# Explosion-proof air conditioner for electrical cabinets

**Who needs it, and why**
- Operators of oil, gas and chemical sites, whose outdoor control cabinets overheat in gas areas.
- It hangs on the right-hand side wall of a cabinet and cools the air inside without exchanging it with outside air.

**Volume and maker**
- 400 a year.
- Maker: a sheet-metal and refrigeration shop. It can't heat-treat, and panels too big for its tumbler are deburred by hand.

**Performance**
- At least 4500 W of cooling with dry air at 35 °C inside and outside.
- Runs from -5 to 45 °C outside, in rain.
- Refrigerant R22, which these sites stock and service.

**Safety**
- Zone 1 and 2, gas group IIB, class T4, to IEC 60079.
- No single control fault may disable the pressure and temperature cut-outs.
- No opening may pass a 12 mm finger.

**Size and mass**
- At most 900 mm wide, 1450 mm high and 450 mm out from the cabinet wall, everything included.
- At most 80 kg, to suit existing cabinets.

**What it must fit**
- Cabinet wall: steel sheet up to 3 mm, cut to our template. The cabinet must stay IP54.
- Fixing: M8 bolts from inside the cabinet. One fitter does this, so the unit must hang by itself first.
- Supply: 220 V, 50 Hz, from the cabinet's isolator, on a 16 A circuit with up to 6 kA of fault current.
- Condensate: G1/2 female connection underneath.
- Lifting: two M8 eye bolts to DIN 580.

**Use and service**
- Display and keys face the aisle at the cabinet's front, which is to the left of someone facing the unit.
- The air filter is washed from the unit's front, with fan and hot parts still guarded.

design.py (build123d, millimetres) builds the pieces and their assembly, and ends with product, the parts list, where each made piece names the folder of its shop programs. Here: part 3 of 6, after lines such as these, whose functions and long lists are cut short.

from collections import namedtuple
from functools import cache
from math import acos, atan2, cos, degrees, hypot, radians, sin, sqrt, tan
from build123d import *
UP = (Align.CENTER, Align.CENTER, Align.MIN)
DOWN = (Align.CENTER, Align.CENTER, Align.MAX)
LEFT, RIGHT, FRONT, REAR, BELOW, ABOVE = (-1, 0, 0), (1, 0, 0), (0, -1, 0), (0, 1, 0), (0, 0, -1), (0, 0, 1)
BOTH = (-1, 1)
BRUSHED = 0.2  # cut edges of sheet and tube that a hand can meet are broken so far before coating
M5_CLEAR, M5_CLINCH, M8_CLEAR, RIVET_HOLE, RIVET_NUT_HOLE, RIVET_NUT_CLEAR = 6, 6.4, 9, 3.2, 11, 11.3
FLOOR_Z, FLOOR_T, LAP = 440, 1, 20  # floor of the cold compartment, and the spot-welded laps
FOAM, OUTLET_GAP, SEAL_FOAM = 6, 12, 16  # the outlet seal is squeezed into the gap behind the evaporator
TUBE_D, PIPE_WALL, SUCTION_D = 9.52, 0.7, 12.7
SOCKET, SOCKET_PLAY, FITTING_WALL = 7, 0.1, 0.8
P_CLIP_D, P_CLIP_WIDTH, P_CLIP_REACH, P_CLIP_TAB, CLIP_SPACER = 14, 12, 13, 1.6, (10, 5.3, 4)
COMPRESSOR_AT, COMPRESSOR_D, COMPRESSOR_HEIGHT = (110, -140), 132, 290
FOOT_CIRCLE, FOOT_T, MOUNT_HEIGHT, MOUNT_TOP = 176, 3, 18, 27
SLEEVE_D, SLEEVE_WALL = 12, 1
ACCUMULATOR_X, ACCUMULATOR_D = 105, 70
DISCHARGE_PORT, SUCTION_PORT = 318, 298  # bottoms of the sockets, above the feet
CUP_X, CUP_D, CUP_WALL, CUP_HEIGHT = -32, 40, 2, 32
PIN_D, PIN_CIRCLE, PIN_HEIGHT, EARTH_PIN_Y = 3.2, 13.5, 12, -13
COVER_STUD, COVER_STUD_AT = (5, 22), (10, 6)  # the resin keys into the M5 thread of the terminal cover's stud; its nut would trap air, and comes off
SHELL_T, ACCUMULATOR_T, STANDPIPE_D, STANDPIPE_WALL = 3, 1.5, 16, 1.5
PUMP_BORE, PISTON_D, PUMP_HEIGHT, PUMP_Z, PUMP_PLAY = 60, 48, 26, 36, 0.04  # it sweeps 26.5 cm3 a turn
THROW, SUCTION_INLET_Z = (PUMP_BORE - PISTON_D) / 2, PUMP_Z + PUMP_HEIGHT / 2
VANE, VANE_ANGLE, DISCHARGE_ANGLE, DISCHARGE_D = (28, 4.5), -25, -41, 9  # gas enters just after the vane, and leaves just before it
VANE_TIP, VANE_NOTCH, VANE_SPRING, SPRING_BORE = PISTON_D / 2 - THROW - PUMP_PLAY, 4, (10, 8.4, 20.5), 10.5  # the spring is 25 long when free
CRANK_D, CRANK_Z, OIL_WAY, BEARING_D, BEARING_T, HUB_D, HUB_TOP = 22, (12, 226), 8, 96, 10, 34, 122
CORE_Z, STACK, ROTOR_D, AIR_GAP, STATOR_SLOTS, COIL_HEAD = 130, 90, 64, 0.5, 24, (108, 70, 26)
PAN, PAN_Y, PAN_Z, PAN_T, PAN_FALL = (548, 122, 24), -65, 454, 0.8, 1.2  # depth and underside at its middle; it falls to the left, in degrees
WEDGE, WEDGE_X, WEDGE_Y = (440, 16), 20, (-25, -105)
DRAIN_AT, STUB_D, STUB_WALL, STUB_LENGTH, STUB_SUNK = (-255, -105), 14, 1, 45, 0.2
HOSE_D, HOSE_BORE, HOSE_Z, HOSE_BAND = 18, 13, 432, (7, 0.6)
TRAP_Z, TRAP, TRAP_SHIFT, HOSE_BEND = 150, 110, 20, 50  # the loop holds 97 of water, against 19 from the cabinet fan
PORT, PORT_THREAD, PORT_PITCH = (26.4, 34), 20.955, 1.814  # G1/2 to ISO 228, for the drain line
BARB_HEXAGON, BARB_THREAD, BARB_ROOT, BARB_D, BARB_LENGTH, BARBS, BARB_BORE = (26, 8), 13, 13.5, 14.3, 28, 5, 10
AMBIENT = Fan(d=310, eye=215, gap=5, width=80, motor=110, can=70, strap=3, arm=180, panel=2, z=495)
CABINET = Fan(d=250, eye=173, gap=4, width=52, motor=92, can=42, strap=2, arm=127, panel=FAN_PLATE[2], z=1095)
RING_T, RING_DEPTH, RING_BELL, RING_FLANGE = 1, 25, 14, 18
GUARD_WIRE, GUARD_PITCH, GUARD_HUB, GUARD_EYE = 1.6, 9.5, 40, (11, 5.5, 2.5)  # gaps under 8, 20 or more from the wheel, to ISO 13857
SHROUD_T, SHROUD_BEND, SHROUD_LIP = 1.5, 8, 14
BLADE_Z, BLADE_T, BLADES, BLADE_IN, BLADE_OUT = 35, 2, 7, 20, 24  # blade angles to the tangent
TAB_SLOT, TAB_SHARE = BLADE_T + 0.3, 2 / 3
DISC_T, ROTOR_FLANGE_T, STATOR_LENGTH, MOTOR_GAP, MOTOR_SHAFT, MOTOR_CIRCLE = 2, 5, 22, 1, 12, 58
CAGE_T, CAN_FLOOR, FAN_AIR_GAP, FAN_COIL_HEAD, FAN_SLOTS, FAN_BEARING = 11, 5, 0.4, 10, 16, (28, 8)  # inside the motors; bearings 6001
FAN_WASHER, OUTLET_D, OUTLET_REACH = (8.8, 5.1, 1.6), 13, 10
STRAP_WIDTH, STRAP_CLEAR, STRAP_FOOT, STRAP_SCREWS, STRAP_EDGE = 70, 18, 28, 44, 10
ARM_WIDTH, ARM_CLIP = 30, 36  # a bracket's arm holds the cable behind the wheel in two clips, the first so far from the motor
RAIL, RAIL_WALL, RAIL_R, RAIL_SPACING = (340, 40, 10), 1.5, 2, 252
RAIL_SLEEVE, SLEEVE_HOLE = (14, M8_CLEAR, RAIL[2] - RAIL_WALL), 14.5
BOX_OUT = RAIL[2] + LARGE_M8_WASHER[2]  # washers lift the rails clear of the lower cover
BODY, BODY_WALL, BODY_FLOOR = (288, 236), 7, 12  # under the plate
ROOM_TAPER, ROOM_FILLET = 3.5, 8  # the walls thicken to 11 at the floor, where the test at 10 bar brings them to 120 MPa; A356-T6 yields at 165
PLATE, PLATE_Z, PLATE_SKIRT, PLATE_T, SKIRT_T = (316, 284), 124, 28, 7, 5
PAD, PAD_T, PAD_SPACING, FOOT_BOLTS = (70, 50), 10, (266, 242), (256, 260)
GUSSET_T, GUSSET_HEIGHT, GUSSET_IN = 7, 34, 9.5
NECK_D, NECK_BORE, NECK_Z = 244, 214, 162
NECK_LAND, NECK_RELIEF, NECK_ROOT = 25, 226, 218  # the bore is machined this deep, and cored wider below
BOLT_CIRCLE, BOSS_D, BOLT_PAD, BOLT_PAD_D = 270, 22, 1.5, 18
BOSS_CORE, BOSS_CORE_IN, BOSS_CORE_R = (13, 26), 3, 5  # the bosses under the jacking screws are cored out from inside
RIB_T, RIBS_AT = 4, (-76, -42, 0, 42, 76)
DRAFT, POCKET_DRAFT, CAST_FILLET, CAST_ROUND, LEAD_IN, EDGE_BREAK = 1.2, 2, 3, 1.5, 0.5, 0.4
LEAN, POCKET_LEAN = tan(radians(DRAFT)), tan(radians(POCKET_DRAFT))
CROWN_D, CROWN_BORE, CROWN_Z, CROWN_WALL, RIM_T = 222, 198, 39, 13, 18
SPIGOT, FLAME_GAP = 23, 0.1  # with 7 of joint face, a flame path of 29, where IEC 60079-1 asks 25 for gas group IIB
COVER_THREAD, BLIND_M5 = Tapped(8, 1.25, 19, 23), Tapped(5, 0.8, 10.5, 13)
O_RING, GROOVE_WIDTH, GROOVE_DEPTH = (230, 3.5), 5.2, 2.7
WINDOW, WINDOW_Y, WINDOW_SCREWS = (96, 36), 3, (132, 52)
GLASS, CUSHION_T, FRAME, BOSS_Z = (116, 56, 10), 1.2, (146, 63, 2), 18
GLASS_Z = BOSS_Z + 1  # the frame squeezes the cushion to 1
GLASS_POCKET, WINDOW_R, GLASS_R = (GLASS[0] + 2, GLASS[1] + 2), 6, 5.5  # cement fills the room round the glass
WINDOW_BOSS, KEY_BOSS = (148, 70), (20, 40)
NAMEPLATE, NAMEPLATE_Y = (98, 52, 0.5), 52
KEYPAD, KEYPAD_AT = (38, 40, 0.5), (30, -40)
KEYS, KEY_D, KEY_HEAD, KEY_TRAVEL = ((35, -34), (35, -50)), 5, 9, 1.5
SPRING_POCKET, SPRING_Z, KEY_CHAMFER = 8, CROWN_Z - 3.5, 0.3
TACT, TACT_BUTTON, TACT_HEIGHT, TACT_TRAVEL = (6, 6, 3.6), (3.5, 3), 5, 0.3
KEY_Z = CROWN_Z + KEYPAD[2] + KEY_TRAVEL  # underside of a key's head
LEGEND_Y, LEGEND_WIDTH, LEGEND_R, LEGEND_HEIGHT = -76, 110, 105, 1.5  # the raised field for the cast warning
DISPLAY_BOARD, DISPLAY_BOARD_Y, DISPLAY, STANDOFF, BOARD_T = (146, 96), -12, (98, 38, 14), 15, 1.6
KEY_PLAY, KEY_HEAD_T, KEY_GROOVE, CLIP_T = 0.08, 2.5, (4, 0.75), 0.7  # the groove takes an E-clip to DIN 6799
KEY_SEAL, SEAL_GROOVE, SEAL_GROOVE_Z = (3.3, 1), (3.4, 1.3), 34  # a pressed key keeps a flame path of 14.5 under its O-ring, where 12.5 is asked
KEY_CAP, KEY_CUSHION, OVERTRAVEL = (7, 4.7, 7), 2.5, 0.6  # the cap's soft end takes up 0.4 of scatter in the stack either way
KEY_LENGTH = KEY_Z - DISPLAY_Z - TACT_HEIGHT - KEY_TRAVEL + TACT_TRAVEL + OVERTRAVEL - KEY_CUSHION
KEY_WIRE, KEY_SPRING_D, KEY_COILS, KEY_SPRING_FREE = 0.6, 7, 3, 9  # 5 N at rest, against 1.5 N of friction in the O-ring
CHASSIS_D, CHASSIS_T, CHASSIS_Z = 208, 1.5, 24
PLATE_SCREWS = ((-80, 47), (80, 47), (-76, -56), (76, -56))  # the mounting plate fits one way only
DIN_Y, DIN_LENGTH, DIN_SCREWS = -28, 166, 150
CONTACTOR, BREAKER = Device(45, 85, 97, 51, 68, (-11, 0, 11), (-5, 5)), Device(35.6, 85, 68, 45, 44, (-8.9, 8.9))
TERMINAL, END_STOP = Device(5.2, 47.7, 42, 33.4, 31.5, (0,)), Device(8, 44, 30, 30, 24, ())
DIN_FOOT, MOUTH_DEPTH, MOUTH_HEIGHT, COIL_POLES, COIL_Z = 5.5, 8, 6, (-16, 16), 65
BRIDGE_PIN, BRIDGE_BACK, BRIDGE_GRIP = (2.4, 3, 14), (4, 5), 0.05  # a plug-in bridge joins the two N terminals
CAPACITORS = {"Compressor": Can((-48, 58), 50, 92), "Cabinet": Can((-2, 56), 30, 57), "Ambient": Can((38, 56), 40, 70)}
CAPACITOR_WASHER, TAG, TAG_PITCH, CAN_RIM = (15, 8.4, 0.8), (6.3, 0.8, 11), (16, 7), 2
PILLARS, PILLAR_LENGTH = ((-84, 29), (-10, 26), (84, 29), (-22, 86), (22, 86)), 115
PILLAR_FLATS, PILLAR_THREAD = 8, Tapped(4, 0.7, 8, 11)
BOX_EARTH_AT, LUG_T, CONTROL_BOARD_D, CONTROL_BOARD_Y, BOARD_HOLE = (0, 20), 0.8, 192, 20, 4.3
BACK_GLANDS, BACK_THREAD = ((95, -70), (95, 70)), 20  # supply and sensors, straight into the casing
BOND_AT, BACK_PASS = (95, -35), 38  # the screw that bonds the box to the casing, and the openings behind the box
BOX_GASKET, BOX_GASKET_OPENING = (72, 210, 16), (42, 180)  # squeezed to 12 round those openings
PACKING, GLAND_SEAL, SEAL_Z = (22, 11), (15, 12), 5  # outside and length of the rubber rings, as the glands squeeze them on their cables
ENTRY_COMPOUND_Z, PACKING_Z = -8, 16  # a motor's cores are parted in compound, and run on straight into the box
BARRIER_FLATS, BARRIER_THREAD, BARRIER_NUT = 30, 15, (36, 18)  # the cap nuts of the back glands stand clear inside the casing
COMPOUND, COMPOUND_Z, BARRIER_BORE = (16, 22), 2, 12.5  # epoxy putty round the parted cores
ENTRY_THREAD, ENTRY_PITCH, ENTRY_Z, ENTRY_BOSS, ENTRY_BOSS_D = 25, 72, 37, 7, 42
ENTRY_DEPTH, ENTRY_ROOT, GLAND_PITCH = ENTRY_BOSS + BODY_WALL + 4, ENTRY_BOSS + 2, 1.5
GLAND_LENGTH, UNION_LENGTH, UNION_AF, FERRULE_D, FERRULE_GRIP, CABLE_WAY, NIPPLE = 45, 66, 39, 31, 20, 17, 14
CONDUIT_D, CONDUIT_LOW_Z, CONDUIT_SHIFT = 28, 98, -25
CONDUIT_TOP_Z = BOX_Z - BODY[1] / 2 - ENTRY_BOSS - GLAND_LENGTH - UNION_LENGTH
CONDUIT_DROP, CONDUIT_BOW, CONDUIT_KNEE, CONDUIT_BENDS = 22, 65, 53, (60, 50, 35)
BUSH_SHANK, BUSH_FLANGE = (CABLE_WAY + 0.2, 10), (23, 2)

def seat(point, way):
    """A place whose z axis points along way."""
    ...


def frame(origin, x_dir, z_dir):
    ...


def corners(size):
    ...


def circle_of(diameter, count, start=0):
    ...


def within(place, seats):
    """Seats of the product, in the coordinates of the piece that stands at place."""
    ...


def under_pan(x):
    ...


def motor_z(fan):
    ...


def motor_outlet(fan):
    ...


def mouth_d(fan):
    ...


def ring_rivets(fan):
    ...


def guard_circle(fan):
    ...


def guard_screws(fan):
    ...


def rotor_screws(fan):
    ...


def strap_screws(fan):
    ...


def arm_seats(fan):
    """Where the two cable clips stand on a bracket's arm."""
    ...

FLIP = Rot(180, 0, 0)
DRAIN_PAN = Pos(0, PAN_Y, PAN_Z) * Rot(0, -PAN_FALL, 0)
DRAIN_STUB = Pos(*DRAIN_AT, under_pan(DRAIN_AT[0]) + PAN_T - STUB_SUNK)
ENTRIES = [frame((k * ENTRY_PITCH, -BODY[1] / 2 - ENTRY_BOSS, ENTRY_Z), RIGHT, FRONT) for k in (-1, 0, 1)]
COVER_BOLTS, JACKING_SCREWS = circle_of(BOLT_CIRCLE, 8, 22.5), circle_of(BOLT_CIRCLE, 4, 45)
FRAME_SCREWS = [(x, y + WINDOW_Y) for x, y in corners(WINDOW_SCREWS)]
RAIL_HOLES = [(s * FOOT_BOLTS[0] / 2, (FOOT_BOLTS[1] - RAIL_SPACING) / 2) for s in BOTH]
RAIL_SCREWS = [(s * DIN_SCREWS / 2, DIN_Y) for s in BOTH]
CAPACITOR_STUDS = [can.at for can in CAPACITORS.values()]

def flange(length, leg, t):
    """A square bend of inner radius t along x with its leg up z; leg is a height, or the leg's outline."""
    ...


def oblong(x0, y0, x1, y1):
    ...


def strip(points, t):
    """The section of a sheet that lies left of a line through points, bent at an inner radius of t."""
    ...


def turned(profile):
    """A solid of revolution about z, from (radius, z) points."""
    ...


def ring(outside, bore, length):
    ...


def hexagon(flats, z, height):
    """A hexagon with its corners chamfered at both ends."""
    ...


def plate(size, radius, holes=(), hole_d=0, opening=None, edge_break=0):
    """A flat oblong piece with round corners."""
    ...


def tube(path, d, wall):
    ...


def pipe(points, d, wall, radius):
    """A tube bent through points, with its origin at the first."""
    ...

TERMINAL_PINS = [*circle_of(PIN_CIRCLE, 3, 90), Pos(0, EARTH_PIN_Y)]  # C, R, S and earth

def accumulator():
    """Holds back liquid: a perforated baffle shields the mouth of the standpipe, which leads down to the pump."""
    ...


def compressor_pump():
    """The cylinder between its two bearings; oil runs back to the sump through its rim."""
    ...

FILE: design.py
def compressor_stator():
    """Core and coil heads; the gas rises along its four flats."""
    with BuildPart() as stator:
        with BuildSketch(Plane.XY.offset(CORE_Z)):
            Circle(COMPRESSOR_D / 2 - 1)
            RegularPolygon(COIL_HEAD[0] / 2 + 5, 4, major_radius=False, mode=Mode.INTERSECT)
            Circle(ROTOR_D / 2 + AIR_GAP, mode=Mode.SUBTRACT)
            with PolarLocations(ROTOR_D / 2, STATOR_SLOTS):
                Rectangle(4, 2, mode=Mode.SUBTRACT)
        extrude(amount=STACK)
        head = ring(*COIL_HEAD)
        with Locations(Pos(0, 0, CORE_Z) * FLIP, Pos(0, 0, CORE_Z + STACK)):
            add(head.fillet(8, head.edges().group_by(Axis.Z)[-1]))
    return stator.part


def terminal_studs():
    """What stands in the potting cup: the pins, and the terminal cover's stud."""
    with BuildPart() as studs:
        with Locations(*TERMINAL_PINS):
            Cylinder(PIN_D / 2, PIN_HEIGHT, align=UP)
        with Locations(COVER_STUD_AT):
            Cylinder(COVER_STUD[0] / 2, COVER_STUD[1], align=UP)
    return studs.part


def make_compressor():
    """What stands still of the bought compressor, as one piece with the origin under its feet"""
    r, feet = COMPRESSOR_D / 2, circle_of(FOOT_CIRCLE, 3, 60)
    with BuildPart() as unit:
        Cylinder(r, COMPRESSOR_HEIGHT, align=UP)
        fillet(unit.edges().sort_by(Axis.Z)[-1], 12)
        with Locations((0, 0, 25), (0, 0, COMPRESSOR_HEIGHT - 32)):
            Cylinder(r + 2, 8)  # the shell's weld seams
        with BuildSketch():
            with Locations(*[at * Pos(-20, 0) for at in feet]):
                SlotCenterToCenter(40, 38)
            with Locations(*feet):
                Circle(10, mode=Mode.SUBTRACT)
        extrude(amount=FOOT_T)
        with Locations((r + 2, 0, 205)):
            Box(6, 16, 16)  # the accumulator's bracket
        room = Cylinder(r - SHELL_T, COMPRESSOR_HEIGHT - 2 * SHELL_T, mode=Mode.PRIVATE).solid()
        with Locations((0, 0, COMPRESSOR_HEIGHT / 2)):
            add(room.fillet(12 - SHELL_T, room.edges().filter_by(GeomType.CIRCLE)), mode=Mode.SUBTRACT)
        add([compressor_pump(), compressor_stator(), Pos(ACCUMULATOR_X, 0) * accumulator()])
        with Locations(seat((r + 2, 0, SUCTION_INLET_Z), RIGHT)):
            Cylinder(STANDPIPE_D / 2 - STANDPIPE_WALL - 0.5, r - PISTON_D / 2, align=DOWN, mode=Mode.SUBTRACT)
        for x, z, d, top in ((0, DISCHARGE_PORT, TUBE_D, COMPRESSOR_HEIGHT), (ACCUMULATOR_X, SUCTION_PORT, SUCTION_D, 277)):
            with Locations((x, 0, z + SOCKET)):
                Cylinder(d / 2 + 1, z + 2 * SOCKET - top, align=DOWN)
                Cylinder((d + SOCKET_PLAY) / 2, SOCKET, align=DOWN, mode=Mode.SUBTRACT)
                Cylinder(d / 2 - PIPE_WALL, z + 2 * SOCKET - top, align=DOWN, mode=Mode.SUBTRACT)
        with Locations((CUP_X, 0, COMPRESSOR_HEIGHT)):
            add(terminal_studs())
    return unit.part

def make_compressor_rotor():
    """Cage rotor, crankshaft and rolling piston; the crank's bore lifts the oil."""
    with BuildPart() as rotor:
        with Locations((0, 0, CRANK_Z[0])):
            Cylinder(CRANK_D / 2, CRANK_Z[1] - CRANK_Z[0], align=UP)
        with Locations((-THROW, 0, SUCTION_INLET_Z)):
            Cylinder(PISTON_D / 2 - PUMP_PLAY, PUMP_HEIGHT - 2 * PUMP_PLAY)
        with Locations((0, 0, CORE_Z)):
            Cylinder(ROTOR_D / 2, STACK, align=UP)
        for end, weight in ((Pos(0, 0, CORE_Z) * FLIP, 16), (Pos(0, 0, CORE_Z + STACK) * Rot(0, 0, 180), 7)):
            with Locations(end):
                add(ring(ROTOR_D - 2, HUB_D + 6, 10))  # the cage's end rings, and the balance weights on them
                add(curved_strip((ROTOR_D + HUB_D) / 4 + 1, 9, 160, 10, 10 + weight))
        Hole(OIL_WAY / 2)
    return rotor.part


def make_compressor_vane():
    """It parts suction from compression; the origin is where its round tip rides on the piston."""
    with BuildPart() as vane:
        with BuildSketch():
            SlotOverall(2 * VANE[0], VANE[1], align=(Align.MIN, Align.CENTER))
            Rectangle(2 * VANE[0], 2 * VANE[1], mode=Mode.INTERSECT)
        extrude(amount=PUMP_HEIGHT - 2 * PUMP_PLAY)
        with Locations((VANE[0], 0, PUMP_HEIGHT / 2 - PUMP_PLAY)):
            Box(2 * VANE_NOTCH, 2 * VANE[1], SPRING_BORE, mode=Mode.SUBTRACT)  # the spring's seat
    return vane.part


def make_compressor_mount():
    neck = MOUNT_HEIGHT + FOOT_T
    return turned([(6, 0), (17, 0), (15, MOUNT_HEIGHT), (10, MOUNT_HEIGHT), (10, neck), (12, neck), (10, MOUNT_TOP), (6, MOUNT_TOP)])


def make_mount_sleeve():
    """The nut tightens on this sleeve, so that the rubber stays soft."""
    return ring(SLEEVE_D, SLEEVE_D - 2 * SLEEVE_WALL, MOUNT_TOP)


def make_potting_cup():
    return ring(CUP_D, CUP_D - 2 * CUP_WALL, CUP_HEIGHT)


def make_terminal_potting():
    with BuildPart() as resin:
        Cylinder(CUP_D / 2 - CUP_WALL, CUP_HEIGHT - 2, align=UP)
        add(terminal_studs(), mode=Mode.SUBTRACT)
    return resin.part


# ---------------------------------------------------------------- Condensate
HOSE_END = PORT[1] + BARB_HEXAGON[1] + 1
HOSE_ROUTE = [(0, 0, HOSE_Z), (0, 0, TRAP_Z), (TRAP, 0, TRAP_Z), (TRAP, -TRAP_SHIFT, TRAP_Z + TRAP), (0, -TRAP_SHIFT, TRAP_Z + TRAP), (0, -TRAP_SHIFT, HOSE_END)]


def make_drain_pan():
    """Its floor falls to the outlet under a level rim; its corners are TIG welded."""
    x, y, gap = PAN[0] / 2, PAN[1] / 2, 3 * PAN_T
    deep, shallow = (PAN[2] + PAN_Z - under_pan(s * x) for s in BOTH)
    with BuildPart() as pan:
        Box(2 * (x - gap), 2 * (y - gap), PAN_T, align=UP)
        for turn, half, out, rims in ((0, x, y, (shallow, deep)), (90, y, x, (shallow, shallow)), (180, x, y, (deep, shallow)), (270, y, x, (deep, deep))):
            right, left = ([(half - gap, 2 * PAN_T), (half - gap, gap), (half - PAN_T - 0.2, 2 * gap), (half - PAN_T - 0.2, rim)] for rim in rims)
            with Locations(Rot(0, 0, turn) * Pos(0, -out)):
                add(flange(2 * (half - gap), right + [(-s, z) for s, z in left[::-1]], PAN_T))
        with Locations(*within(DRAIN_PAN, [DRAIN_STUB])):
            Cylinder((STUB_D + SOCKET_PLAY) / 2, 10, rotation=(0, -PAN_FALL, 0), mode=Mode.SUBTRACT)
    return pan.part


def make_pan_wedge():
    """Stands on edge on the floor's lining, and gives the pan its fall."""
    ends = [WEDGE_X + s * WEDGE[0] / 2 for s in BOTH]
    with BuildPart() as wedge:
        with BuildSketch():
            Polygon(*[(x, 0) for x in ends], *[(x, under_pan(x) - FLOOR_Z - FOAM) for x in ends[::-1]], align=None)
        extrude(amount=WEDGE[1])
    return wedge.part


def make_drain_stub():
    """Welded in flush with the pan's floor, so that the pan runs dry."""
    return ring(STUB_D, STUB_D - 2 * STUB_WALL, STUB_LENGTH)


def make_drain_hose():
    """Its loop is the trap between the cabinet's air and the outside."""
    return pipe(HOSE_ROUTE, HOSE_D, (HOSE_D - HOSE_BORE) / 2, HOSE_BEND)


def make_hose_barb():
    (flats, high), major, root, tail = BARB_HEXAGON, PORT_THREAD / 2, PORT_THREAD / 2 - 0.65 * PORT_PITCH, BARB_ROOT / 2
    first, step = high + 0.2 * BARB_LENGTH, 0.8 * BARB_LENGTH / BARBS
    barbs = [p for k in range(BARBS) for p in ((BARB_D / 2, first + k * step), (HOSE_BORE / 2 - 0.1, first + (k + 1) * step))]
    with BuildPart() as fitting:
        add(turned([(0, -BARB_THREAD), (root, -BARB_THREAD), (major, major - root - BARB_THREAD), (major, -PORT_PITCH), (root, -PORT_PITCH), (root, 1),
                    (tail, 1), (tail, first), *barbs, (0, high + BARB_LENGTH)]))
        add(hexagon(flats, 0, high))
        Hole(BARB_BORE / 2)
    return fitting.part


# ---------------------------------------------------------------- Fans
def blade_arc(fan):
    """Radius and sweep of a backward-curved blade, and the places of the blades' centres of curvature."""
    r1, r2 = fan.eye / 2 + SHROUD_T + SHROUD_BEND, fan.d / 2 - 1
    b1, b2 = radians(BLADE_IN), radians(BLADE_OUT)
    radius = round((r2 ** 2 - r1 ** 2) / (2 * (r2 * cos(b2) - r1 * cos(b1))))
    centre = (r1 - radius * cos(b1), -radius * sin(b1))
    off = hypot(*centre)
    inner, outer = (degrees(acos((radius ** 2 + off ** 2 - r ** 2) / (2 * radius * off))) for r in (r1, r2))
    span = outer - inner
    return radius, span, [Rot(0, 0, 360 * k / BLADES) * Pos(centre) * Rot(0, 0, BLADE_IN - span / 2) for k in range(BLADES)]


def curved_strip(radius, t, span, z0, z1):
    with BuildPart() as piece:
        with BuildSketch(Plane.XZ.rotated((0, 0, -span / 2))):
            Polygon(*oblong(radius - t / 2, z0, radius + t / 2, z1), align=None)
        revolve(axis=Axis.Z, revolution_arc=span)
    return piece.part


def slot_arc(fan):
    """Radius and half sweep of the slot that takes a blade's tab."""
    radius, span, _ = blade_arc(fan)
    return radius, TAB_SHARE * span / 2


def tab_slot(fan):
    radius, half = slot_arc(fan)
    with BuildPart() as slot:
        with BuildSketch():
            with BuildLine(mode=Mode.PRIVATE) as middle:
                CenterArc((0, 0), radius, -half, 2 * half)
            SlotArc(middle.edge(), TAB_SLOT)
        extrude(amount=3, both=True)
    return slot.part


def blade(fan):
    """Tabs locate it in shroud and disc. Its edges are welded from end to end, which keeps the larger wheel under 35 MPa at speed."""
    radius, span, _ = blade_arc(fan)
    with BuildPart() as piece:
        add(curved_strip(radius, BLADE_T, span, 0, fan.width))
        add(curved_strip(radius, BLADE_T, TAB_SHARE * span, -SHROUD_T, fan.width + DISC_T))
    return piece.part


def impeller_disc(fan):
    with BuildPart() as disc:
        add(ring(fan.d, fan.motor + 0.2, DISC_T))
        with Locations(*rotor_screws(fan)):
            Cylinder(2.75, 10, mode=Mode.SUBTRACT)
        with Locations(*blade_arc(fan)[2]):
            add(tab_slot(fan), mode=Mode.SUBTRACT)
    return disc.part


def bell(bore, outside, depth, bend, t):
    """A spun flange with its outer face on z = 0, which turns into a throat toward -z."""
    r = bore / 2
    with BuildPart() as piece:
        with BuildSketch(Plane.XZ) as section:
            Polygon((r, -depth), (r + t, -depth), (r + t, -t), (outside / 2, -t), (outside / 2, 0), (r, 0), align=None)
            fillet(section.vertices().sort_by_distance((r + t, -t))[0], bend)
            fillet(section.vertices().sort_by_distance((r, 0))[0], bend + t)
        revolve(axis=Axis.Z)
    return piece.part


def shroud_bell(fan):
    return fan.eye, fan.d, SHROUD_LIP, SHROUD_BEND, SHROUD_T


def ring_bell(fan):
    return fan.eye - 2 * (fan.gap + RING_T), mouth_d(fan) + 2 * RING_FLANGE, RING_DEPTH, RING_BELL, RING_T


def impeller_shroud(fan):
    with BuildPart() as shroud:
        add(bell(*shroud_bell(fan)))
        with Locations(*blade_arc(fan)[2]):
            add(tab_slot(fan), mode=Mode.SUBTRACT)
    return shroud.part


def inlet_ring(fan):
    """Aluminium like the impeller, so that a rub strikes no spark."""
    with BuildPart() as inlet:
        add(bell(*ring_bell(fan)))
        with Locations(*ring_rivets(fan)):
            Cylinder(RIVET_HOLE / 2, 10, mode=Mode.SUBTRACT)
    return inlet.part


def finger_guard(fan):
    """Wire rings on four spokes, which lie on the panel."""
    eye, bore, t = GUARD_EYE
    rings = round((mouth_d(fan) - GUARD_HUB) / 2 / GUARD_PITCH)
    with BuildPart() as guard:
        Cylinder(GUARD_HUB / 2 + GUARD_WIRE, t, align=UP)
        with Locations(*guard_screws(fan)):
            add(ring(*GUARD_EYE))
            with Locations(seat((-(eye + bore) / 4, 0, t / 2), LEFT)):
                Cylinder(t / 2 - 0.1, (guard_circle(fan) - GUARD_HUB) / 2, align=UP)
        with Locations((0, 0, t + 0.2)):
            for k in range(rings):
                Torus(GUARD_HUB / 2 + (k + 1) * GUARD_PITCH, GUARD_WIRE / 2)
    return guard.part


def fan_bracket(fan):
    """A hat-shaped strap that holds the motor behind the impeller, with an arm for its cable."""
    leg = fan.d / 2 + STRAP_CLEAR
    right = [(leg, motor_z(fan)), (leg, 0), (leg + STRAP_FOOT, 0)]
    with BuildPart() as bracket:
        extrude(Plane.XZ * strip([(-x, z) for x, z in right[::-1]] + right, fan.strap), STRAP_WIDTH / 2, both=True)
        with BuildSketch(Plane.XY.offset(motor_z(fan))), Locations((P_CLIP_REACH / 2, 0)):
            RectangleRounded(ARM_WIDTH, fan.arm, 5, align=(Align.CENTER, Align.MAX))
        extrude(amount=fan.strap)
        for seats, d in ((strap_screws(fan), M5_CLINCH), (arm_seats(fan), M5_CLEAR)):
            with Locations(*seats):
                Cylinder(d / 2, 10, mode=Mode.SUBTRACT)
        with Locations((0, 0, motor_z(fan))), Locations(*circle_of(MOTOR_CIRCLE, 4, 45)):
            Cylinder(2.75, 10, mode=Mode.SUBTRACT)
    return bracket.part


def motor_stator(fan):
    """The potted stator, whose core and bearing tube reach into the rotor; the mounting face is on z = 0."""
    core, (tube_bore, bearing) = fan.motor / 2 - CAGE_T - FAN_AIR_GAP, FAN_BEARING
    length = STATOR_LENGTH + ROTOR_FLANGE_T + fan.can - CAN_FLOOR - MOTOR_GAP
    with BuildPart() as stator:
        Cylinder(fan.motor / 2 - 2, STATOR_LENGTH, align=DOWN)
        chamfer(stator.edges().sort_by(Axis.Z)[-1], 4)
        with Locations(motor_outlet(fan)):
            Cylinder(OUTLET_D / 2, 2 * OUTLET_REACH, align=DOWN)  # the cable is potted in here
        Cylinder(core - 3, length, align=DOWN)  # coil heads
        fillet(stator.edges().sort_by(Axis.Z)[0], 5)
        with BuildSketch(Plane.XY.offset(FAN_COIL_HEAD - length)):
            Circle(core)
            with PolarLocations(core, FAN_SLOTS):
                Rectangle(4, 2, mode=Mode.SUBTRACT)
        extrude(amount=length - STATOR_LENGTH - 2 * FAN_COIL_HEAD + ROTOR_FLANGE_T)
        with Locations((0, 0, -3)):
            Cylinder(MOTOR_SHAFT / 2 + 0.025, length, align=DOWN, mode=Mode.SUBTRACT)
        with Locations((0, 0, bearing - length)):
            Cylinder(tube_bore / 2, length - 3 * bearing, align=UP, mode=Mode.SUBTRACT)  # between the two bearings
        with Locations(*circle_of(MOTOR_CIRCLE, 4, 45)):
            Cylinder(2.5, 11, align=DOWN, mode=Mode.SUBTRACT)
    return stator.part


def motor_rotor(fan):
    """The outer rotor; the impeller's disc seats on its flange at z = 0."""
    r, shaft, floor, end = fan.motor / 2, MOTOR_SHAFT / 2, CAN_FLOOR - fan.can, ROTOR_FLANGE_T + STATOR_LENGTH - 3
    with BuildPart() as rotor:
        add(turned([(0, -fan.can), (r - 8, -fan.can), (r, 8 - fan.can), (r, 0), (r + 15, 0), (r + 15, ROTOR_FLANGE_T),
                    (r - CAGE_T, ROTOR_FLANGE_T), (r - CAGE_T, floor), (shaft, floor), (shaft, end), (0, end)]))
        with Locations(*rotor_screws(fan)):
            Cylinder(2.5, ROTOR_FLANGE_T, align=UP, mode=Mode.SUBTRACT)
    return rotor.part


def make_ambient_blade():
    return blade(AMBIENT)


def make_ambient_disc():
    return impeller_disc(AMBIENT)


def make_ambient_shroud():
    return impeller_shroud(AMBIENT)


def make_ambient_inlet_ring():
    return inlet_ring(AMBIENT)


def make_ambient_bracket():
    return fan_bracket(AMBIENT)


def make_cabinet_blade():
    return blade(CABINET)


def make_cabinet_disc():
    return impeller_disc(CABINET)


def make_cabinet_shroud():
    return impeller_shroud(CABINET)


def make_cabinet_inlet_ring():
    return inlet_ring(CABINET)


def make_cabinet_bracket():
    return fan_bracket(CABINET)


# ---------------------------------------------------------------- Flameproof control box
def rib(start, end, z, high, low, t):
    """A drafted rib with filleted roots, which stands on z and falls from high at start to low at end."""
    run, root = Vector(end) - Vector(start), t / 2 + POCKET_LEAN * high
    right = [(root + CAST_FILLET, -1), (root + CAST_FILLET, -0.3), (root, 0), (t / 2, high)]
    with BuildPart() as piece:
        with BuildSketch(Plane.YZ) as section:
            Polygon(*right, *[(-y, z) for y, z in right[::-1]], align=None)
            fillet(section.vertices().group_by(Axis.Y)[2], CAST_FILLET)
        extrude(amount=run.length)
        with BuildSketch(Plane.XZ):
            Polygon((0, -1), (run.length, -1), (run.length - 0.5, low), (0, high), align=None)
        extrude(amount=2 * t, both=True, mode=Mode.INTERSECT)
    return frame((*start, z), run, ABOVE) * piece.part


def cast_boss(d, height):
    """A drafted round boss with a filleted root on z = 0."""
    root = d / 2 + POCKET_LEAN * height
    with BuildPart() as boss:
        with BuildSketch(Plane.XZ) as section:
            Polygon((0, -1), (root + CAST_FILLET, -1), (root + CAST_FILLET, -0.3), (root, 0), (d / 2, height), (0, height), align=None)
            fillet(section.vertices().group_by(Axis.Y)[2], CAST_FILLET)
        revolve(axis=Axis.Z)
    return boss.part


def tapped_hole(size):
    """A blind thread below z = 0, with the drill's run-out and point."""
    core = (size.d - size.pitch) / 2
    return turned([(0, -size.drilled - 0.6 * core), (core, -size.drilled), (core, -size.depth), (size.d / 2, -size.depth), (size.d / 2, 0), (0, 0)])


def rim_outline(grow=0):
    """The round joint of neck and cover with its twelve bosses."""
    r = NECK_D / 2 + grow
    with BuildSketch() as outline:
        Circle(r)
        with Locations(*[at * Pos(-BOSS_D / 2, 0) for at in COVER_BOLTS + JACKING_SCREWS]):
            SlotCenterToCenter(BOSS_D, BOSS_D + 2 * grow)
        fillet(outline.vertices().filter_by(lambda v: abs(hypot(v.X, v.Y) - r) < 0.01 and abs(v.Y) > 1), 5 - grow)
    return outline.sketch


def gusset(reach):
    """A web that stands on a foot at z = 0 and leans on the wall at x = 0, blended into both."""
    high, sunk = GUSSET_HEIGHT - PAD_T, 0.15
    with BuildPart() as flank:
        Box(2 * reach, 2 * reach, 2 * high, align=(Align.MIN, Align.CENTER, Align.MIN))
        draft(flank.faces().sort_by(Axis.X)[0], Plane.XY, DRAFT)
        fillet(flank.edges(), CAST_FILLET)
    with BuildPart() as web:
        with BuildSketch(Plane.XZ):
            Polygon((-2, -1), (reach, -1), (reach - 0.5, 4), (-2, high), align=None)
        extrude(amount=GUSSET_T / 2 + CAST_FILLET - sunk, both=True)
        with Locations(*[(-sunk, s * (GUSSET_T / 2 + reach), -sunk) for s in BOTH]):
            add(flank.part, mode=Mode.SUBTRACT)
    return web.part


def gussets():
    """Two at each foot."""
    wall_x, wall_y = (size / 2 - LEAN * (PLATE_Z - PLATE_T - PAD_T) for size in BODY)
    pad_x, pad_y = ((PAD_SPACING[k] - PAD[k]) / 2 + GUSSET_IN for k in (0, 1))
    along_x, along_y = (gusset((PAD_SPACING[k] + PAD[k]) / 2 - 2 - wall) for k, wall in enumerate((wall_x, wall_y)))
    return [web for i in BOTH for j in BOTH for web in (frame((i * wall_x, j * pad_y, PAD_T), (i, 0, 0), ABOVE) * along_x,
                                                        frame((i * pad_x, j * wall_y, PAD_T), (0, j, 0), ABOVE) * along_y)]


def plate_ribs():
    """From the neck to the plate's edge."""
    neck, boss = NECK_D / 2 - 2, BOLT_CIRCLE / sqrt(8)
    edge_x, edge_y = (size / 2 - 2.5 for size in PLATE)
    ribs = [rib((i * boss, j * boss), (i * (edge_x - 4), j * (edge_y - 4)), PLATE_Z, 16, 3, RIB_T) for i in BOTH for j in BOTH]
    for i in BOTH:
        for at in RIBS_AT:
            root = i * sqrt(neck ** 2 - (abs(at) + RIB_T) ** 2)
            ribs += [rib((root, at), (i * edge_x, at), PLATE_Z, 8, 3, RIB_T), rib((at, root), (at, i * edge_y), PLATE_Z, 8, 3, RIB_T)]
    return ribs


def body_outside(stock=0):
    """The box as its mould forms it, with stock on the back, the joint face and the entries."""
    skirt, ceiling, neck = PLATE_Z - PLATE_SKIRT, PLATE_Z - PLATE_T, NECK_Z - PLATE_Z
    with BuildPart() as body:
        with BuildSketch(Plane.XY.offset(skirt)):  # the oblong plate with its skirt
            RectangleRounded(*PLATE, 5)
        extrude(amount=PLATE_SKIRT, taper=DRAFT)
        fillet(body.edges().group_by(Axis.Z)[-1], CAST_ROUND)
        with BuildSketch(Plane.XY.offset(skirt)):
            RectangleRounded(PLATE[0] - 2 * SKIRT_T, PLATE[1] - 2 * SKIRT_T, 5)
        extrude(amount=ceiling - skirt, taper=POCKET_DRAFT, mode=Mode.SUBTRACT)
        with BuildSketch(-Plane.XY.offset(ceiling)):
            RectangleRounded(*BODY, 6)
        extrude(amount=ceiling + stock, taper=DRAFT)
        extrude(Pos(0, 0, PLATE_Z) * rim_outline(LEAN * neck), neck + stock, taper=DRAFT)
        underside, top = (body.faces().filter_by(Plane.XY).filter_by_position(Axis.Z, z - 0.1, z + 0.1)[0] for z in (ceiling, PLATE_Z))
        fillet(underside.edges() + top.inner_wires()[0].edges(), CAST_FILLET)
        with BuildSketch(Plane.XY.offset(-stock)):  # feet
            RectangleRounded(*PAD, 3)
        foot = extrude(amount=PAD_T + stock, taper=DRAFT, mode=Mode.PRIVATE).solid()
        with Locations(*corners(PAD_SPACING)):
            add(foot.fillet(CAST_ROUND, foot.edges().group_by(Axis.Z)[-1]))
        fillet(body.edges(Select.NEW).filter_by_position(Axis.Z, 1 - stock, PAD_T + 1), CAST_FILLET)
        with Locations(*[at * Pos(0, 0, -ENTRY_ROOT) for at in ENTRIES]):
            add(cast_boss(ENTRY_BOSS_D, ENTRY_ROOT + stock))
        add(gussets() + plate_ribs())
    return body.part


def body_room(stock=0):
    """The cored room, with stock in the neck's bore"""
    ceiling, land, relief, step = PLATE_Z - PLATE_T, NECK_BORE / 2 - stock, NECK_RELIEF / 2, NECK_Z - NECK_LAND
    with BuildPart() as room:
        with BuildSketch(-Plane.XY.offset(ceiling)):
            Rectangle(BODY[0] - 2 * BODY_WALL, BODY[1] - 2 * BODY_WALL)
        extrude(amount=ceiling - BODY_FLOOR, taper=ROOM_TAPER)
        fillet(room.edges().sort_by(Axis.Z)[:-4], ROOM_FILLET)
        fillet(room.edges().group_by(Axis.Z)[-1], CAST_FILLET)
        add(turned([(0, ceiling - PLATE_T), (NECK_ROOT / 2, ceiling - PLATE_T), (NECK_ROOT / 2, ceiling + 1), (relief, PLATE_Z),
                    (relief, step - relief + NECK_BORE / 2), (land, step + stock), (land, NECK_Z + stock), (0, NECK_Z + stock)]))
        pin = cast_boss(*BOSS_CORE)
        with Locations(*[at * Pos(-BOSS_CORE_IN, 0, ceiling) for at in JACKING_SCREWS]):
            add(pin.fillet(BOSS_CORE_R, pin.edges().group_by(Axis.Z)[-1]))
        with Locations((0, 0, BODY_FLOOR)):
            with Locations(*PLATE_SCREWS):
                add(cast_boss(14, CHASSIS_Z - BODY_FLOOR + stock), mode=Mode.SUBTRACT)
            with Locations(BOND_AT):
                add(cast_boss(14, 7), mode=Mode.SUBTRACT)  # keeps the earth screw's hole blind
    return room.part


def make_box_body():
    with BuildPart() as body:
        add(body_outside())
        add(body_room(), mode=Mode.SUBTRACT)
        with Locations((0, 0, NECK_Z)):
            Cone(NECK_BORE / 2, NECK_BORE / 2 + LEAD_IN, LEAD_IN, align=DOWN, mode=Mode.SUBTRACT)
            with Locations(*COVER_BOLTS):
                add(tapped_hole(COVER_THREAD), mode=Mode.SUBTRACT)
        with Locations(*[Pos(*p, CHASSIS_Z) for p in PLATE_SCREWS], Pos(BOND_AT) * FLIP):
            add(tapped_hole(BLIND_M5), mode=Mode.SUBTRACT)
        with Locations(*ENTRIES):
            Cylinder(ENTRY_THREAD / 2, ENTRY_DEPTH + 3, align=DOWN, mode=Mode.SUBTRACT)  # entries M25 x 1.5
        with Locations(*BACK_GLANDS):
            Cylinder(BACK_THREAD / 2, BODY_FLOOR, align=UP, mode=Mode.SUBTRACT)  # entries M20 x 1.5
        with Locations(*corners(FOOT_BOLTS)):
            Cylinder(M8_CLEAR / 2, PAD_T, align=UP, mode=Mode.SUBTRACT)
    return body.part


def cover_casting(stock=0):
    """The cover as its mould forms it, with stock on spigot, joint face, bolt pads and inner boss."""
    spigot, crown, bore, ceiling, rim = (NECK_BORE - FLAME_GAP) / 2, CROWN_D / 2, CROWN_BORE / 2, CROWN_Z - CROWN_WALL, RIM_T - BOLT_PAD
    with BuildPart() as cover:
        extrude(Pos(0, 0, -stock) * rim_outline(), rim + stock, taper=DRAFT)
        fillet(cover.edges().group_by(Axis.Z)[-1], 1)
        add(turned([(0, 1), (crown + LEAN * CROWN_Z, 1), (crown, CROWN_Z), (0, CROWN_Z)]))
        fillet(cover.edges(Select.NEW).filter_by(GeomType.CIRCLE) + cover.edges().group_by(Axis.Z)[-1], CAST_FILLET)
        with Locations((0, 0, rim)), Locations(*COVER_BOLTS, *JACKING_SCREWS):
            Cone(BOLT_PAD_D / 2, BOLT_PAD_D / 2 - POCKET_LEAN * (BOLT_PAD + stock), BOLT_PAD + stock, align=UP)
        add(turned([(0, -SPIGOT - stock), (spigot + 0.8 * stock, -SPIGOT - stock), (spigot + stock, 0), (0, 0)]))
        if stock:
            fillet(cover.edges(Select.NEW).filter_by(GeomType.CIRCLE), CAST_FILLET)
        add(turned([(0, -SPIGOT - stock), (bore + POCKET_LEAN * stock, -SPIGOT - stock), (bore - POCKET_LEAN * (ceiling + SPIGOT), ceiling), (0, ceiling)]),
            mode=Mode.SUBTRACT)
        with BuildSketch(Plane.XY.offset(ceiling)) as boss:  # round the window and the keys
            with Locations((0, WINDOW_Y)):
                Rectangle(*WINDOW_BOSS)
            with Locations((KEYS[0][0], KEYPAD_AT[1])):
                Rectangle(*KEY_BOSS)
            fillet(boss.vertices(), 6)
        extrude(-boss.sketch.face(), ceiling - BOSS_Z + stock, taper=POCKET_DRAFT)
        fillet(cover.faces().filter_by(Plane.XY).filter_by_position(Axis.Z, ceiling - 0.1, ceiling + 0.1).edges(), CAST_FILLET)
        with PolarLocations(0, 16):
            add(rib((crown - 1, 0), (NECK_D / 2 - 2, 0), rim, CROWN_Z - rim - 2, 3, RIB_T))
    return cover.part


def make_box_cover():
    groove = sum(O_RING)
    with BuildPart() as cover:
        add(cover_casting())
        chamfer(cover.edges().group_by(Axis.Z)[0].sort_by(SortBy.LENGTH)[-1], LEAD_IN)
        for z, way in ((0, BELOW), (RIM_T, ABOVE)):  # round the joint face and the bolt pads
            level = cover.faces().filter_by(Plane.XY).filter_by_position(Axis.Z, z - 0.1, z + 0.1)
            chamfer([edge for face in level if face.normal_at() == Vector(way) for edge in face.outer_wire().edges()], EDGE_BREAK)
        with BuildSketch(Plane.XY.offset(CROWN_Z)):
            Circle(LEGEND_R)
            with Locations((0, LEGEND_Y)):
                Rectangle(LEGEND_WIDTH, LEGEND_R, align=(Align.CENTER, Align.MAX), mode=Mode.INTERSECT)
        extrude(amount=LEGEND_HEIGHT)
        chamfer(cover.edges().group_by(Axis.Z)[-1], EDGE_BREAK)
        with BuildSketch(Plane.XY.offset(BOSS_Z)), Locations((0, WINDOW_Y)):
            RectangleRounded(*GLASS_POCKET, GLASS_R)
        extrude(amount=GLASS_Z + GLASS[2] - BOSS_Z, mode=Mode.SUBTRACT)
        with BuildSketch(Plane.XY.offset(CROWN_Z)), Locations((0, WINDOW_Y)):
            RectangleRounded(*WINDOW, WINDOW_R)
        extrude(amount=-CROWN_WALL, mode=Mode.SUBTRACT)
        chamfer(cover.edges(Select.LAST).group_by(Axis.Z)[-1], EDGE_BREAK)
        with Locations((0, 0, CROWN_Z)):
            with Locations(*KEYS):
                CounterBoreHole(KEY_D / 2, SPRING_POCKET / 2, CROWN_Z - SPRING_Z, CROWN_Z)  # reamed flame paths
                with Locations((0, 0, SPRING_Z - CROWN_Z)):
                    Cone(KEY_D / 2, KEY_D / 2 + KEY_CHAMFER, KEY_CHAMFER, align=DOWN, mode=Mode.SUBTRACT)
            with Locations(*FRAME_SCREWS):
                Hole(2, CROWN_Z)  # M4
        with Locations(*COVER_BOLTS):
            Hole(M8_CLEAR / 2, RIM_T)
        with Locations(*JACKING_SCREWS):
            Hole(4, RIM_T)  # M8
        add(ring(groove + GROOVE_WIDTH, groove - GROOVE_WIDTH, GROOVE_DEPTH), mode=Mode.SUBTRACT)
    return cover.part


def make_box_rail():
    with BuildPart() as rail:
        with BuildSketch(Plane.YZ):
            RectangleRounded(RAIL[1], RAIL[2], RAIL_R)
            RectangleRounded(RAIL[1] - 2 * RAIL_WALL, RAIL[2] - 2 * RAIL_WALL, RAIL_R - RAIL_WALL, mode=Mode.SUBTRACT)
        extrude(amount=RAIL[0] / 2, both=True)
        chamfer(rail.faces().filter_by(Plane.YZ).edges(), BRUSHED)
        with Locations(*RAIL_HOLES):
            Hole(M8_CLEAR / 2)
            Cylinder(SLEEVE_HOLE / 2, RAIL[2], align=DOWN, mode=Mode.SUBTRACT)
    return rail.part


def make_rail_sleeve():
    """Keeps a foot bolt from crushing the rail"""
    return ring(*RAIL_SLEEVE)


def make_box_gasket():
    """Keeps rain from the openings behind the box"""
    return plate(BOX_GASKET, 6, opening=BOX_GASKET_OPENING)


def make_window_glass():
    return plate(GLASS, 5)


def make_window_cushion():
    return plate((*GLASS[:2], CUSHION_T), 5, opening=(WINDOW[0] + 6, WINDOW[1] + 6))


def make_window_frame():
    return plate(FRAME, 3, corners(WINDOW_SCREWS), 4.5, (WINDOW[0] + 6, WINDOW[1] + 6))


def make_nameplate(edge_break=BRUSHED):
    return plate(NAMEPLATE, 2, edge_break=edge_break)


def make_keypad_plate():
    return plate(KEYPAD, 2, [(x - KEYPAD_AT[0], y - KEYPAD_AT[1]) for x, y in KEYS], SPRING_POCKET)


def make_key():
    """A push rod through the cover; the origin is under its head."""
    r, head = (KEY_D - KEY_PLAY) / 2, KEY_HEAD / 2
    with BuildPart() as key:
        add(turned([(0, -KEY_LENGTH), (r - LEAD_IN, -KEY_LENGTH), (r, LEAD_IN - KEY_LENGTH), (r, 0), (head, 0), (head, KEY_HEAD_T - LEAD_IN),
                    (head - LEAD_IN, KEY_HEAD_T), (0, KEY_HEAD_T)]))
        for groove, z in ((KEY_GROOVE, BOSS_Z - KEY_GROOVE[1]), (SEAL_GROOVE, SEAL_GROOVE_Z)):
            with Locations((0, 0, z - KEY_Z)):
                add(ring(KEY_HEAD, *groove), mode=Mode.SUBTRACT)
    return key.part


def make_key_cap():
    """The origin is where the key's tip meets its floor."""
    outside, bore, length = KEY_CAP
    with BuildPart() as cap:
        with Locations((0, 0, -KEY_CUSHION)):
            Cylinder(outside / 2, length, align=UP)
        fillet(cap.edges().sort_by(Axis.Z)[0], 1)
        Cylinder(bore / 2, length, align=UP, mode=Mode.SUBTRACT)
    return cap.part


def make_key_spring():
    return ring(KEY_SPRING_D, KEY_SPRING_D - 2 * KEY_WIRE, KEY_Z - SPRING_Z)


def make_key_switch():
    with BuildPart() as switch:
        add(plate(TACT, 0.3))
        with Locations((0, 0, TACT_HEIGHT - TACT_BUTTON[1] - TACT_TRAVEL)):
            Cylinder(TACT_BUTTON[0] / 2 + 0.05, TACT[2], align=UP, mode=Mode.SUBTRACT)
    return switch.part


def make_switch_button():
    """The origin is the middle of the face that the key presses."""
    with BuildPart() as button:
        Cylinder(TACT_BUTTON[0] / 2, TACT_BUTTON[1], align=DOWN)
    return button.part

def make_display_board():
    return plate((*DISPLAY_BOARD, BOARD_T), 6, [(x, y - DISPLAY_BOARD_Y) for x, y in FRAME_SCREWS], BOARD_HOLE)


def make_control_board():
    """Shaped to pass the neck, and to leave breaker and terminals within reach"""
    with BuildPart() as board:
        with BuildSketch():
            Circle(CONTROL_BOARD_D / 2)
            with Locations((0, CONTROL_BOARD_Y)):
                Rectangle(CONTROL_BOARD_D, CONTROL_BOARD_D, align=(Align.CENTER, Align.MIN), mode=Mode.INTERSECT)
            with Locations(*PILLARS):
                Circle(BOARD_HOLE / 2, mode=Mode.SUBTRACT)
        extrude(amount=BOARD_T)
    return board.part


def make_mounting_plate():
    """Round, so that it goes through the neck with the switchgear on it"""
    with BuildPart() as chassis:
        with BuildSketch():
            Circle(CHASSIS_D / 2)
            for places, d in ((PLATE_SCREWS, M5_CLEAR), ([*RAIL_SCREWS, BOX_EARTH_AT], M5_CLINCH), (CAPACITOR_STUDS, 8.5), (PILLARS, 4.5)):
                with Locations(*places):
                    Circle(d / 2, mode=Mode.SUBTRACT)
        extrude(amount=-CHASSIS_T)
    return chassis.part


def make_board_pillar():
    with BuildPart() as pillar:
        with BuildSketch():
            RegularPolygon(PILLAR_FLATS / 2, 6, major_radius=False)
        extrude(amount=PILLAR_LENGTH)
        with Locations(FLIP, Pos(0, 0, PILLAR_LENGTH)):
            add(tapped_hole(PILLAR_THREAD), mode=Mode.SUBTRACT)
    return pillar.part


def make_din_rail():
    """Top-hat rail 35 x 7.5 to EN 60715."""
    right = [(13.5, 0), (13.5, 6.5), (17.5, 6.5), (17.5, 7.5), (12.5, 7.5), (12.5, 1)]
    with BuildPart() as rail:
        with BuildSketch(Plane.YZ):
            Polygon(*right, *[(-y, z) for y, z in right[::-1]], align=None)
        extrude(amount=DIN_LENGTH / 2, both=True)
        with BuildSketch(), GridLocations(25, 0, 7, 1):
            SlotOverall(15, 5.3)
        extrude(amount=1, mode=Mode.SUBTRACT)
    return rail.part


def mouth_z(device):
    return DIN_FOOT + round(0.55 * device.shoulder)


def din_device(device):
    """A device with a foot for the 35 mm rail to EN 60715, and a screw terminal at both ends of each pole; each clamp takes one wire."""
    width, height, depth, nose, shoulder, poles, clamps = device
    mouth = min(0.7 * width, 8)
    with BuildPart() as case:
        Box(width, height, shoulder + DIN_FOOT, align=UP)
        Box(width, nose, depth + DIN_FOOT, align=UP)
        Box(width, 32, DIN_FOOT, align=UP, mode=Mode.SUBTRACT)
        with Locations((0, 0, DIN_FOOT)):
            Box(width, 35.2, 1.2, align=DOWN, mode=Mode.SUBTRACT)
        for x in poles:
            with Locations(*[(x, s * height / 2, mouth_z(device) + z) for s in BOTH for z in clamps]):
                Box(mouth, 2 * MOUTH_DEPTH, MOUTH_HEIGHT, mode=Mode.SUBTRACT)
            with Locations(*[(x, s * (height - MOUTH_DEPTH) / 2, shoulder + DIN_FOOT) for s in BOTH]):
                Hole(0.4 * mouth, 6)
    return case.part


def make_rail_terminal():
    with BuildPart() as terminal:
        add(din_device(TERMINAL))
        with Locations((0, 0, TERMINAL.depth + DIN_FOOT)):
            Box(*BRIDGE_PIN, align=DOWN, mode=Mode.SUBTRACT)  # the shaft for a plug-in bridge
    return terminal.part


def make_terminal_bridge():
    """Plugs into the shafts of two rail terminals"""
    with BuildPart() as bridge:
        Box(2 * TERMINAL.width, *BRIDGE_BACK, align=UP)
        with GridLocations(TERMINAL.width, 0, 2, 1):
            Box(BRIDGE_PIN[0], BRIDGE_PIN[1] + BRIDGE_GRIP, BRIDGE_PIN[2], align=DOWN)
    return bridge.part


def make_circuit_breaker():
    with BuildPart() as breaker:
        add(din_device(BREAKER))
        with Locations((0, 4, BREAKER.depth + DIN_FOOT)):
            Box(BREAKER.width - 4, 5, 8, align=UP)  # toggle
    return breaker.part


def make_contactor():
    with BuildPart() as contactor:
        add(din_device(CONTACTOR))
        with Locations(*[(x, CONTACTOR.height / 2, COIL_Z) for x in COIL_POLES]):
            Box(6, 2 * MOUTH_DEPTH, 5, mode=Mode.SUBTRACT)  # coil terminals A1 and A2
    return contactor.part


def capacitor(name):
    """A motor run capacitor on an M8 stud, with two pairs of 6.3 mm tags."""
    _, d, height = CAPACITORS[name]
    with BuildPart() as can:
        add(turned([(0, -10), (3.2, -10), (4, -9.2), (4, 0), (d / 2, 0), (d / 2, height), (d / 2 - CAN_RIM, height),
                    (d / 2 - CAN_RIM, height - CAN_RIM), (0, height - CAN_RIM)]))
        with Locations((0, 0, height - CAN_RIM)), GridLocations(*TAG_PITCH, 2, 2):
            Box(*TAG, align=UP)
    return can.part


# ---------------------------------------------------------------- Conduits and glands
def conduit_path():
    """From inside the ferrule under the box to inside the one at the side panel."""
    x, z = BOX_OUT + ENTRY_Z - UNION_LENGTH, CONDUIT_LOW_Z - CONDUIT_TOP_Z
    with BuildLine() as route:
        FilletPolyline((0, 0, FERRULE_GRIP), (0, 0, -CONDUIT_DROP), (-CONDUIT_BOW, CONDUIT_SHIFT, z + CONDUIT_KNEE), (-CONDUIT_BOW, CONDUIT_SHIFT, z),
                       (x + FERRULE_GRIP, CONDUIT_SHIFT, z), radius=CONDUIT_BENDS)
    return route.wire()


def make_conduit():
    return tube(conduit_path(), CONDUIT_D, (CONDUIT_D - CABLE_WAY) / 2)


def make_conduit_union():
    """Nipple M25 x 1.5, union nut, and the ferrule that is crimped on the hose."""
    r, ferrule = ENTRY_THREAD / 2, FERRULE_D / 2
    with BuildPart() as union:
        add(turned([(0, -NIPPLE), (r - 1, -NIPPLE), (r, 1 - NIPPLE), (r, 0), (ferrule + 2, 0), (ferrule + 2, 32), (ferrule, 33), (ferrule, UNION_LENGTH - 6),
                    (ferrule + 0.8, UNION_LENGTH - 5), (ferrule + 0.8, UNION_LENGTH), (0, UNION_LENGTH)]))
        add(hexagon(UNION_AF, 0, 6))
        add(hexagon(UNION_AF, 8, 20))
        Hole(CABLE_WAY / 2)
        with Locations((0, 0, UNION_LENGTH)):
            Cylinder(CONDUIT_D / 2, FERRULE_GRIP, align=DOWN, mode=Mode.SUBTRACT)
    return union.part


def cable_bush(multicore):
    """In the mouth of a union: it keeps a cable off the brass edge, and damp out of the conduit"""
    (shank, length), (flange, t), bore = BUSH_SHANK, BUSH_FLANGE, multicore.d / 2
    return turned([(bore, -length), (shank / 2 - 1, -length), (shank / 2, 2 - length), (shank / 2, 0), (flange / 2, 0), (flange / 2, t), (bore, t)])


def make_packing_gland():
    """Flameproof barrier gland, M25 x 1.5 male to female, with rooms for compound and sheath seal; body and pressure nut are one piece"""
    r = ENTRY_THREAD / 2
    with BuildPart() as gland:
        add(turned([(0, -14), (r - 1, -14), (r, -13), (r, 0), (16.5, 0), (16.5, GLAND_LENGTH), (0, GLAND_LENGTH)]))
        add(hexagon(36, 0, 12))
        add(hexagon(36, GLAND_LENGTH - 18, 18))
        with Locations((0, 0, GLAND_LENGTH)):
            CounterBoreHole(BARRIER_BORE / 2, r, 16)
        with Locations((0, 0, ENTRY_COMPOUND_Z)):
            Cylinder(COMPOUND[0] / 2, COMPOUND[1], align=UP, mode=Mode.SUBTRACT)
        with Locations((0, 0, PACKING_Z)):
            Cylinder(PACKING[0] / 2, PACKING[1], align=UP, mode=Mode.SUBTRACT)
    return gland.part


def make_cable_gland():
    """Flameproof brass gland M20 x 1.5."""
    with BuildPart() as gland:
        add(turned([(0, -10), (9.3, -10), (10, -9.3), (10, 0), (11.5, 0), (11.5, 17), (10.5, 21), (7.7, 24), (0, 24)]))
        add(hexagon(24, 0, 5.8))
        add(hexagon(24, 6.8, 8.5))
        Hole(5.5)
        with Locations((0, 0, SEAL_Z)):
            Cylinder(GLAND_SEAL[0] / 2, GLAND_SEAL[1], align=UP, mode=Mode.SUBTRACT)
    return gland.part


def make_barrier_gland():
    """Flameproof brass gland M20 x 1.5 with a room for compound; body and cap nut are one piece"""
    r, barrel = BACK_THREAD / 2, BARRIER_FLATS / 2 - 2
    with BuildPart() as gland:
        add(turned([(0, -BARRIER_THREAD), (r - 1, -BARRIER_THREAD), (r, 1 - BARRIER_THREAD), (r, 0), (barrel, 0), (barrel, sum(BARRIER_NUT)), (0, sum(BARRIER_NUT))]))
        add(hexagon(BARRIER_FLATS, 0, 8))
        add(hexagon(BARRIER_FLATS, BARRIER_NUT[0] - 14, 12))  # a second spanner holds the body here
        add(hexagon(BARRIER_FLATS, *BARRIER_NUT))
        Hole(BARRIER_BORE / 2)
        for z, d, length in ((COMPOUND_Z, *COMPOUND), (BARRIER_NUT[0], *GLAND_SEAL)):
            with Locations((0, 0, z)):
                Cylinder(d / 2, length, align=UP, mode=Mode.SUBTRACT)
    return gland.part


def compound(multicore):
    """Putty, packed between and round a cable's bared cores; what lies between them is left out"""
    return ring(COMPOUND[0], multicore.bundle, COMPOUND[1])


def sheath_seal(size, multicore):
    return ring(size[0], multicore.d, size[1])
